**Kick-off: hubless diamond dicing blade**

Packaging houses wear out dicing blades every week. They want a second source for the plain ring type that is clamped between the saw's own flanges. It cuts glass, quartz, ceramic and moulded packages into dies, on tape. We plan on 50,000 a year.

**The saw, which we can't change**
- Pilot 39.990 to 39.995 mm, with its own lead-in.
- Two flanges, 52 mm across, grip with 1,000 N on lands 2 mm wide at their rims. A 50 mm pair uses up worn blades.
- The guard takes wheels of 50 to 58 mm nominal diameter.
- Spindle: 1.5 kW, 20,000 to 30,000 rpm.
- The saw finds the blade's height by electrical contact between rim and chuck.
- Deionised water at 20 to 25 °C, 1.5 l/min, at times with surfactant or carbon dioxide.

**What the blade must do**
- Cut through work up to 2 mm thick and 0.1 mm into the tape, with 0.3 mm left between flange and work.
- At that depth, allow at least 0.5 mm of radial wear before the flanges are changed.
- Leave a kerf of at most 0.25 mm with upright walls, and chips of at most 0.05 mm on glass.
- Feed at 5 mm/s in glass.
- Go on without balancing, and be impossible to fit the wrong way round.

The work is washed after dicing, and none of it goes back to wafer processing.

This is a middle-priced consumable: buyers compare prices, but a bad blade ruins work worth far more than itself.

The maker is a powder-metal shop that also grinds and laps. Its furnaces heat parts but can't press on them while they are hot. Say early if you need equipment that it lacks.

---

**What the saw and the street leave open**

The saw fixes the bore, the grip and the largest diameter. I can choose the outside diameter within the guard's range, the thickness, the make-up of the ring and the shape of its edge.

The cut needs 2 mm for the work, 0.1 mm for the tape and 0.3 mm of clearance: 2.4 mm of free rim. Wear adds 0.5 mm, so a new blade must stand at least 2.9 mm out of the 52 mm flanges.

Three loads matter: spin at 30,000 rpm, torque from the spindle, and a side push on the free rim.

**Diameter: all that the guard allows**

At 58 mm the rim stands out by (58 − 52)/2 = 3 mm, which leaves 0.6 mm for wear. A 57 mm blade would leave 0.1 mm, and a 56 mm blade couldn't reach full depth at all. So the outside is 58 ±0.05 mm.

In the 52 mm flanges the blade can cut 2 mm work until it is worn to 56.8 mm. The 50 mm pair takes it on to 54.8 mm.

**Thickness: kerf against a rim that bends**

The kerf is the blade plus its wobble plus the grains that stand proud. At 0.2 ±0.005 mm, with the whole flatness error of 0.02 mm showing as wobble, the sum is 0.225 mm before the grains. That leaves 0.025 mm for them. A 0.22 mm blade would leave only 0.005 mm.

Thinner would suit the kerf but not the rim. A 0.15 mm blade has (0.15/0.2)³ = 42% of the side stiffness. A push at one point of the rim bends its root with a moment of about half the force per millimetre of width. That gives 6 × 0.5/0.2² = 75 MPa per newton at 0.2 mm, and 133 MPa at 0.15 mm. I choose 0.2 mm.

**Abrasive all the way through**

One alternative is a steel ring with a diamond rim. The 50 mm flanges use the blade down to 54.8 mm, so the joint would have to sit at about 50 mm, at the edge of their lands. That saves half the diamond, about 0.09 g in the finished blade or 0.17 g in its blank. In return it needs a second ring and a sound joint between two edges 0.2 mm thick. One body from bore to rim is simpler and has no joint to fail at speed.

Slots in the rim would carry water into the cut, but each would weaken a thin free edge and strike the glass as it passes. The rim stays unbroken.

**Bond and grit**

The saw needs electrical contact, which rules out an ordinary resin or glass bond. Plated nickel conducts, but plating would be a new trade for this maker. Sintered bronze conducts and suits a powder-metal shop.

The bond is 70% copper, 18% tin, 7% nickel and 5% zinc by mass. The high tin content makes the bronze brittle, so it wears back and frees blunt grains instead of smearing over them.

The grit is SD600 synthetic diamond, 20 to 30 µm. About eight grains fit across the thickness. Coarser grit would threaten the chip limit, and finer grit would slow the feed. Concentration 75 means 18.75% of the volume: 277 mm³ × 0.1875 × 3.52 mg/mm³ = 0.18 g of diamond.

**A square edge and two like faces**

The rim is square. A 60° point on a 0.2 mm blade would be 0.17 mm high. Only 0.1 mm of that would run in the tape, so the slope would mark the work's lower edge.

Both faces are plain and alike, so the blade fits either way round. The bore has no chamfer, since a 0.2 mm wall has little room for one and the pilot brings its own lead-in.

**Centring and drive**

The bore is 40 H7, or 40.000 to 40.025 mm, so play on the pilot is 0.005 to 0.035 mm. The rim is held to the bore within a 0.02 mm zone. At worst it runs 0.0175 + 0.01 = 0.0275 mm off centre, and dressing on the saw removes that.

Friction drives the blade. On the smaller flanges, with a friction factor of 0.15, the grip slips at 0.15 × 1,000 N × 2 faces × 0.024 m = 7.2 N m. The spindle's full power at 20,000 rpm gives 1,500/2,094 = 0.72 N m, a tenth of that. A keyway would add nothing but a notch.

**Making 50,000 a year**

The powders are blended, and a weighed charge is pressed into a flat ring between plain punches. The ring has one level and straight walls, so the tool is simple.

It is then sintered between flat plates under load, below 800 °C to spare the diamond. Sintered loose, so thin a ring would be likely to warp and stay porous. The shop's furnaces can't press, so **this design needs a furnace with a ram**.

The blank is 58.4 × 39.6 × 0.35 mm. Lapping takes 0.075 mm off each face, the same on both so that the ring stays flat. Bore and rim are ground in stacks in one holding, which keeps them concentric. A fine lap then opens the grit. There is no coat, which would cover the diamond, and no tumbling, which would round the rim.

**Fitting it**

The blade is one piece with no bought parts. The operator wipes both flanges, slides the blade over the pilot against the rear land, adds the front flange and tightens the nut. Then the rim is dressed, its height is measured and a trial cut is made.

**Check against the brief**

- **Pilot, guard and flanges:** met, with a 40 H7 bore and 58 mm nominal diameter.
- **Depth:** met, with 3 mm of free rim, or 2.94 mm at the worst centring and size, against 2.4 mm.
- **Wear:** met. The smallest blade, dressed true from the worst centring, still has 0.54 mm.
- **Kerf:** to be tested. The sum is 0.225 mm before the grains.
- **Upright walls, chips and feed:** to be tested in glass. Trial cuts in quartz, ceramic and moulded packages are also still to be made.
- **Speed:** to be tested. The rim runs at 91 m/s. Hoop stress at the bore, unclamped, is ρω²/4 × (3.3 × 0.029² + 0.7 × 0.020²) = 57 MPa at 7,500 kg/m³. I estimate the strength at about 200 MPa.
- **Drive:** met, with ten times the spindle's torque.
- **Electrical contact:** to be tested. The bronze bond conducts, but the diamonds that stand proud of it don't.
- **Water:** to be tested with carbon dioxide. The bare bond sheds copper, which is acceptable only because the work is washed and stays out of wafer processing.
- **No balancing:** to be tested. The thickness tolerance alone would allow a wedge from 0.195 to 0.205 mm across the blade. That shifts the mass centre by 0.025/29 × (29² + 20²)/4 = 0.27 mm, and 2.1 g then pulls with about 5.5 N at 30,000 rpm. Lapping both faces together should stay well inside this, but first articles need a check. The drawing also needs a limit on thickness variation within one blade, worked out from the unbalance that the saw's maker allows.
- **Either way round:** met.
- **Volume:** missed with the shop's present furnaces, and to be tested with the new one.
- **Price:** not costed. Diamond and sintering under load are the open items.

Two more weaknesses stay open. The free rim tolerates little side force: 1.5 N already gives about 113 MPa, so blades must be handled flat and never bent. The side force in the cut isn't known. Before release it must be measured at full depth and feed, and its stress, together with that of the spin, set against the bond's measured strength. And about 45% of each 3.8 g blank is ground or lapped away, diamond included, as the price of a flat ring. A thinner blank would waste less, once first articles show how much lapping the flatness needs. Flatness within 0.02 mm, unclamped, must also be proved on first articles.

design.py (build123d, millimetres) builds the pieces and their assembly, and ends with product, the parts list, where each made piece names the folder of its shop programs. Its other words: bodies: what moves as one, the first standing still; order: each copy with the way it comes from, and how far; show: about six seconds of the product at work; stands: false if it is held, hung or bolted down; mounted: what a wall, door or bench holds; spins: how it spins; part_of: the larger machine; yearly: how many are made in a year; spec: the ratings, loads, sizes and flows of such a product; tolerances: datums, sizes and fits that matter, by piece.

FILE: design.py
from build123d import *


OUTSIDE_D = 58
BORE_D = 40  # ring blade standard: slides on the 40 mm pilot of a dicing saw's blade flange
THICKNESS = 0.2

OUTSIDE_TOL = 0.05  # plus or minus
BORE_FIT = "H7"
THICKNESS_TOL = 0.005  # plus or minus
CONCENTRICITY = 0.02  # rim to bore
FLATNESS = 0.02  # unclamped, either face up
RPM = 30000  # 91 m/s at the rim
CELSIUS = [15, 60]  # under cooling water

MATERIAL = "sintered bronze"
MIX = {
    "abrasive": "synthetic diamond SD600",
    "grain_um": [20, 30],
    "concentration": 75,  # 100 is a quarter of the volume
    "bond_mass_percent": {"copper": 70, "tin": 18, "nickel": 7, "zinc": 5},
    "bond_mesh": 400,
}

AXIS_HEIGHT = OUTSIDE_D / 2
CENTRE = [0, 0, AXIS_HEIGHT]
FRONT = [0, -1, 0]  # along the spindle, toward its free end


def make_blade():
    """Straight wheel, abrasive from bore to rim. The rim is square: the grit does the cutting."""
    with BuildPart() as blade:
        with BuildSketch():
            Circle(OUTSIDE_D / 2)
            Circle(BORE_D / 2, mode=Mode.SUBTRACT)
        extrude(amount=THICKNESS)
    return blade.part


if __name__ == "__main__":
    assembly = Compound(children=[
        Location(CENTRE, (90, 0, 0)) * make_blade(),  # Blade-1
    ])

MID_R = (OUTSIDE_D + BORE_D) / 4
ON_REAR_FACE = [MID_R, 0, 0]
ON_FRONT_FACE = [MID_R, 0, THICKNESS]
ON_BORE = [BORE_D / 2, 0, THICKNESS / 2]
ON_RIM = [OUTSIDE_D / 2, 0, THICKNESS / 2]

product = {
    "name": "Hubless diamond dicing blade",
    "yearly": 50000,
    "part_of": "dicing saw",
    "pieces": {"Blade": {"folder": "blade", "material": MATERIAL, "mix": MIX, "finish": "#b4977f matt sintered bronze"}},
    "bodies": {"blade": ["Blade-1"]},
    "stands": False,
    "mounted": ["Blade-1"],  # squeezed between the saw's turning flanges, which drive it by friction
    "order": [{"put": ["Blade-1"]}],
    "spins": {"axis": FRONT, "at": CENTRE},  # turned by the saw's spindle, not spinning freely
    "show": [{"move": {"spin": 2160}, "seconds": 6, "steady": True}],
    "tolerances": {"Blade": {
        "datums": [ON_REAR_FACE, ON_BORE],
        "features": [
            {"at": ON_BORE, "size": BORE_FIT},
            {"at": ON_RIM, "size": [-OUTSIDE_TOL, OUTSIDE_TOL], "position": CONCENTRICITY},
            {"at": ON_FRONT_FACE, "place": THICKNESS_TOL, "flatness": FLATNESS},
        ],
    }},
    "spec": {
        "size": [OUTSIDE_D, THICKNESS, OUTSIDE_D],
        "grams": 2.1,
        "rpm": RPM,
        "mates": [["Blade-1", "ring blade", CENTRE, FRONT]],
        "wetted": ["Blade-1"],
        "meets": ["deionised water"],  # with swarf, at times surfactant or carbon dioxide
        "use": "wet",
        "range_c": CELSIUS,
        "celsius": CELSIUS,
    },
}
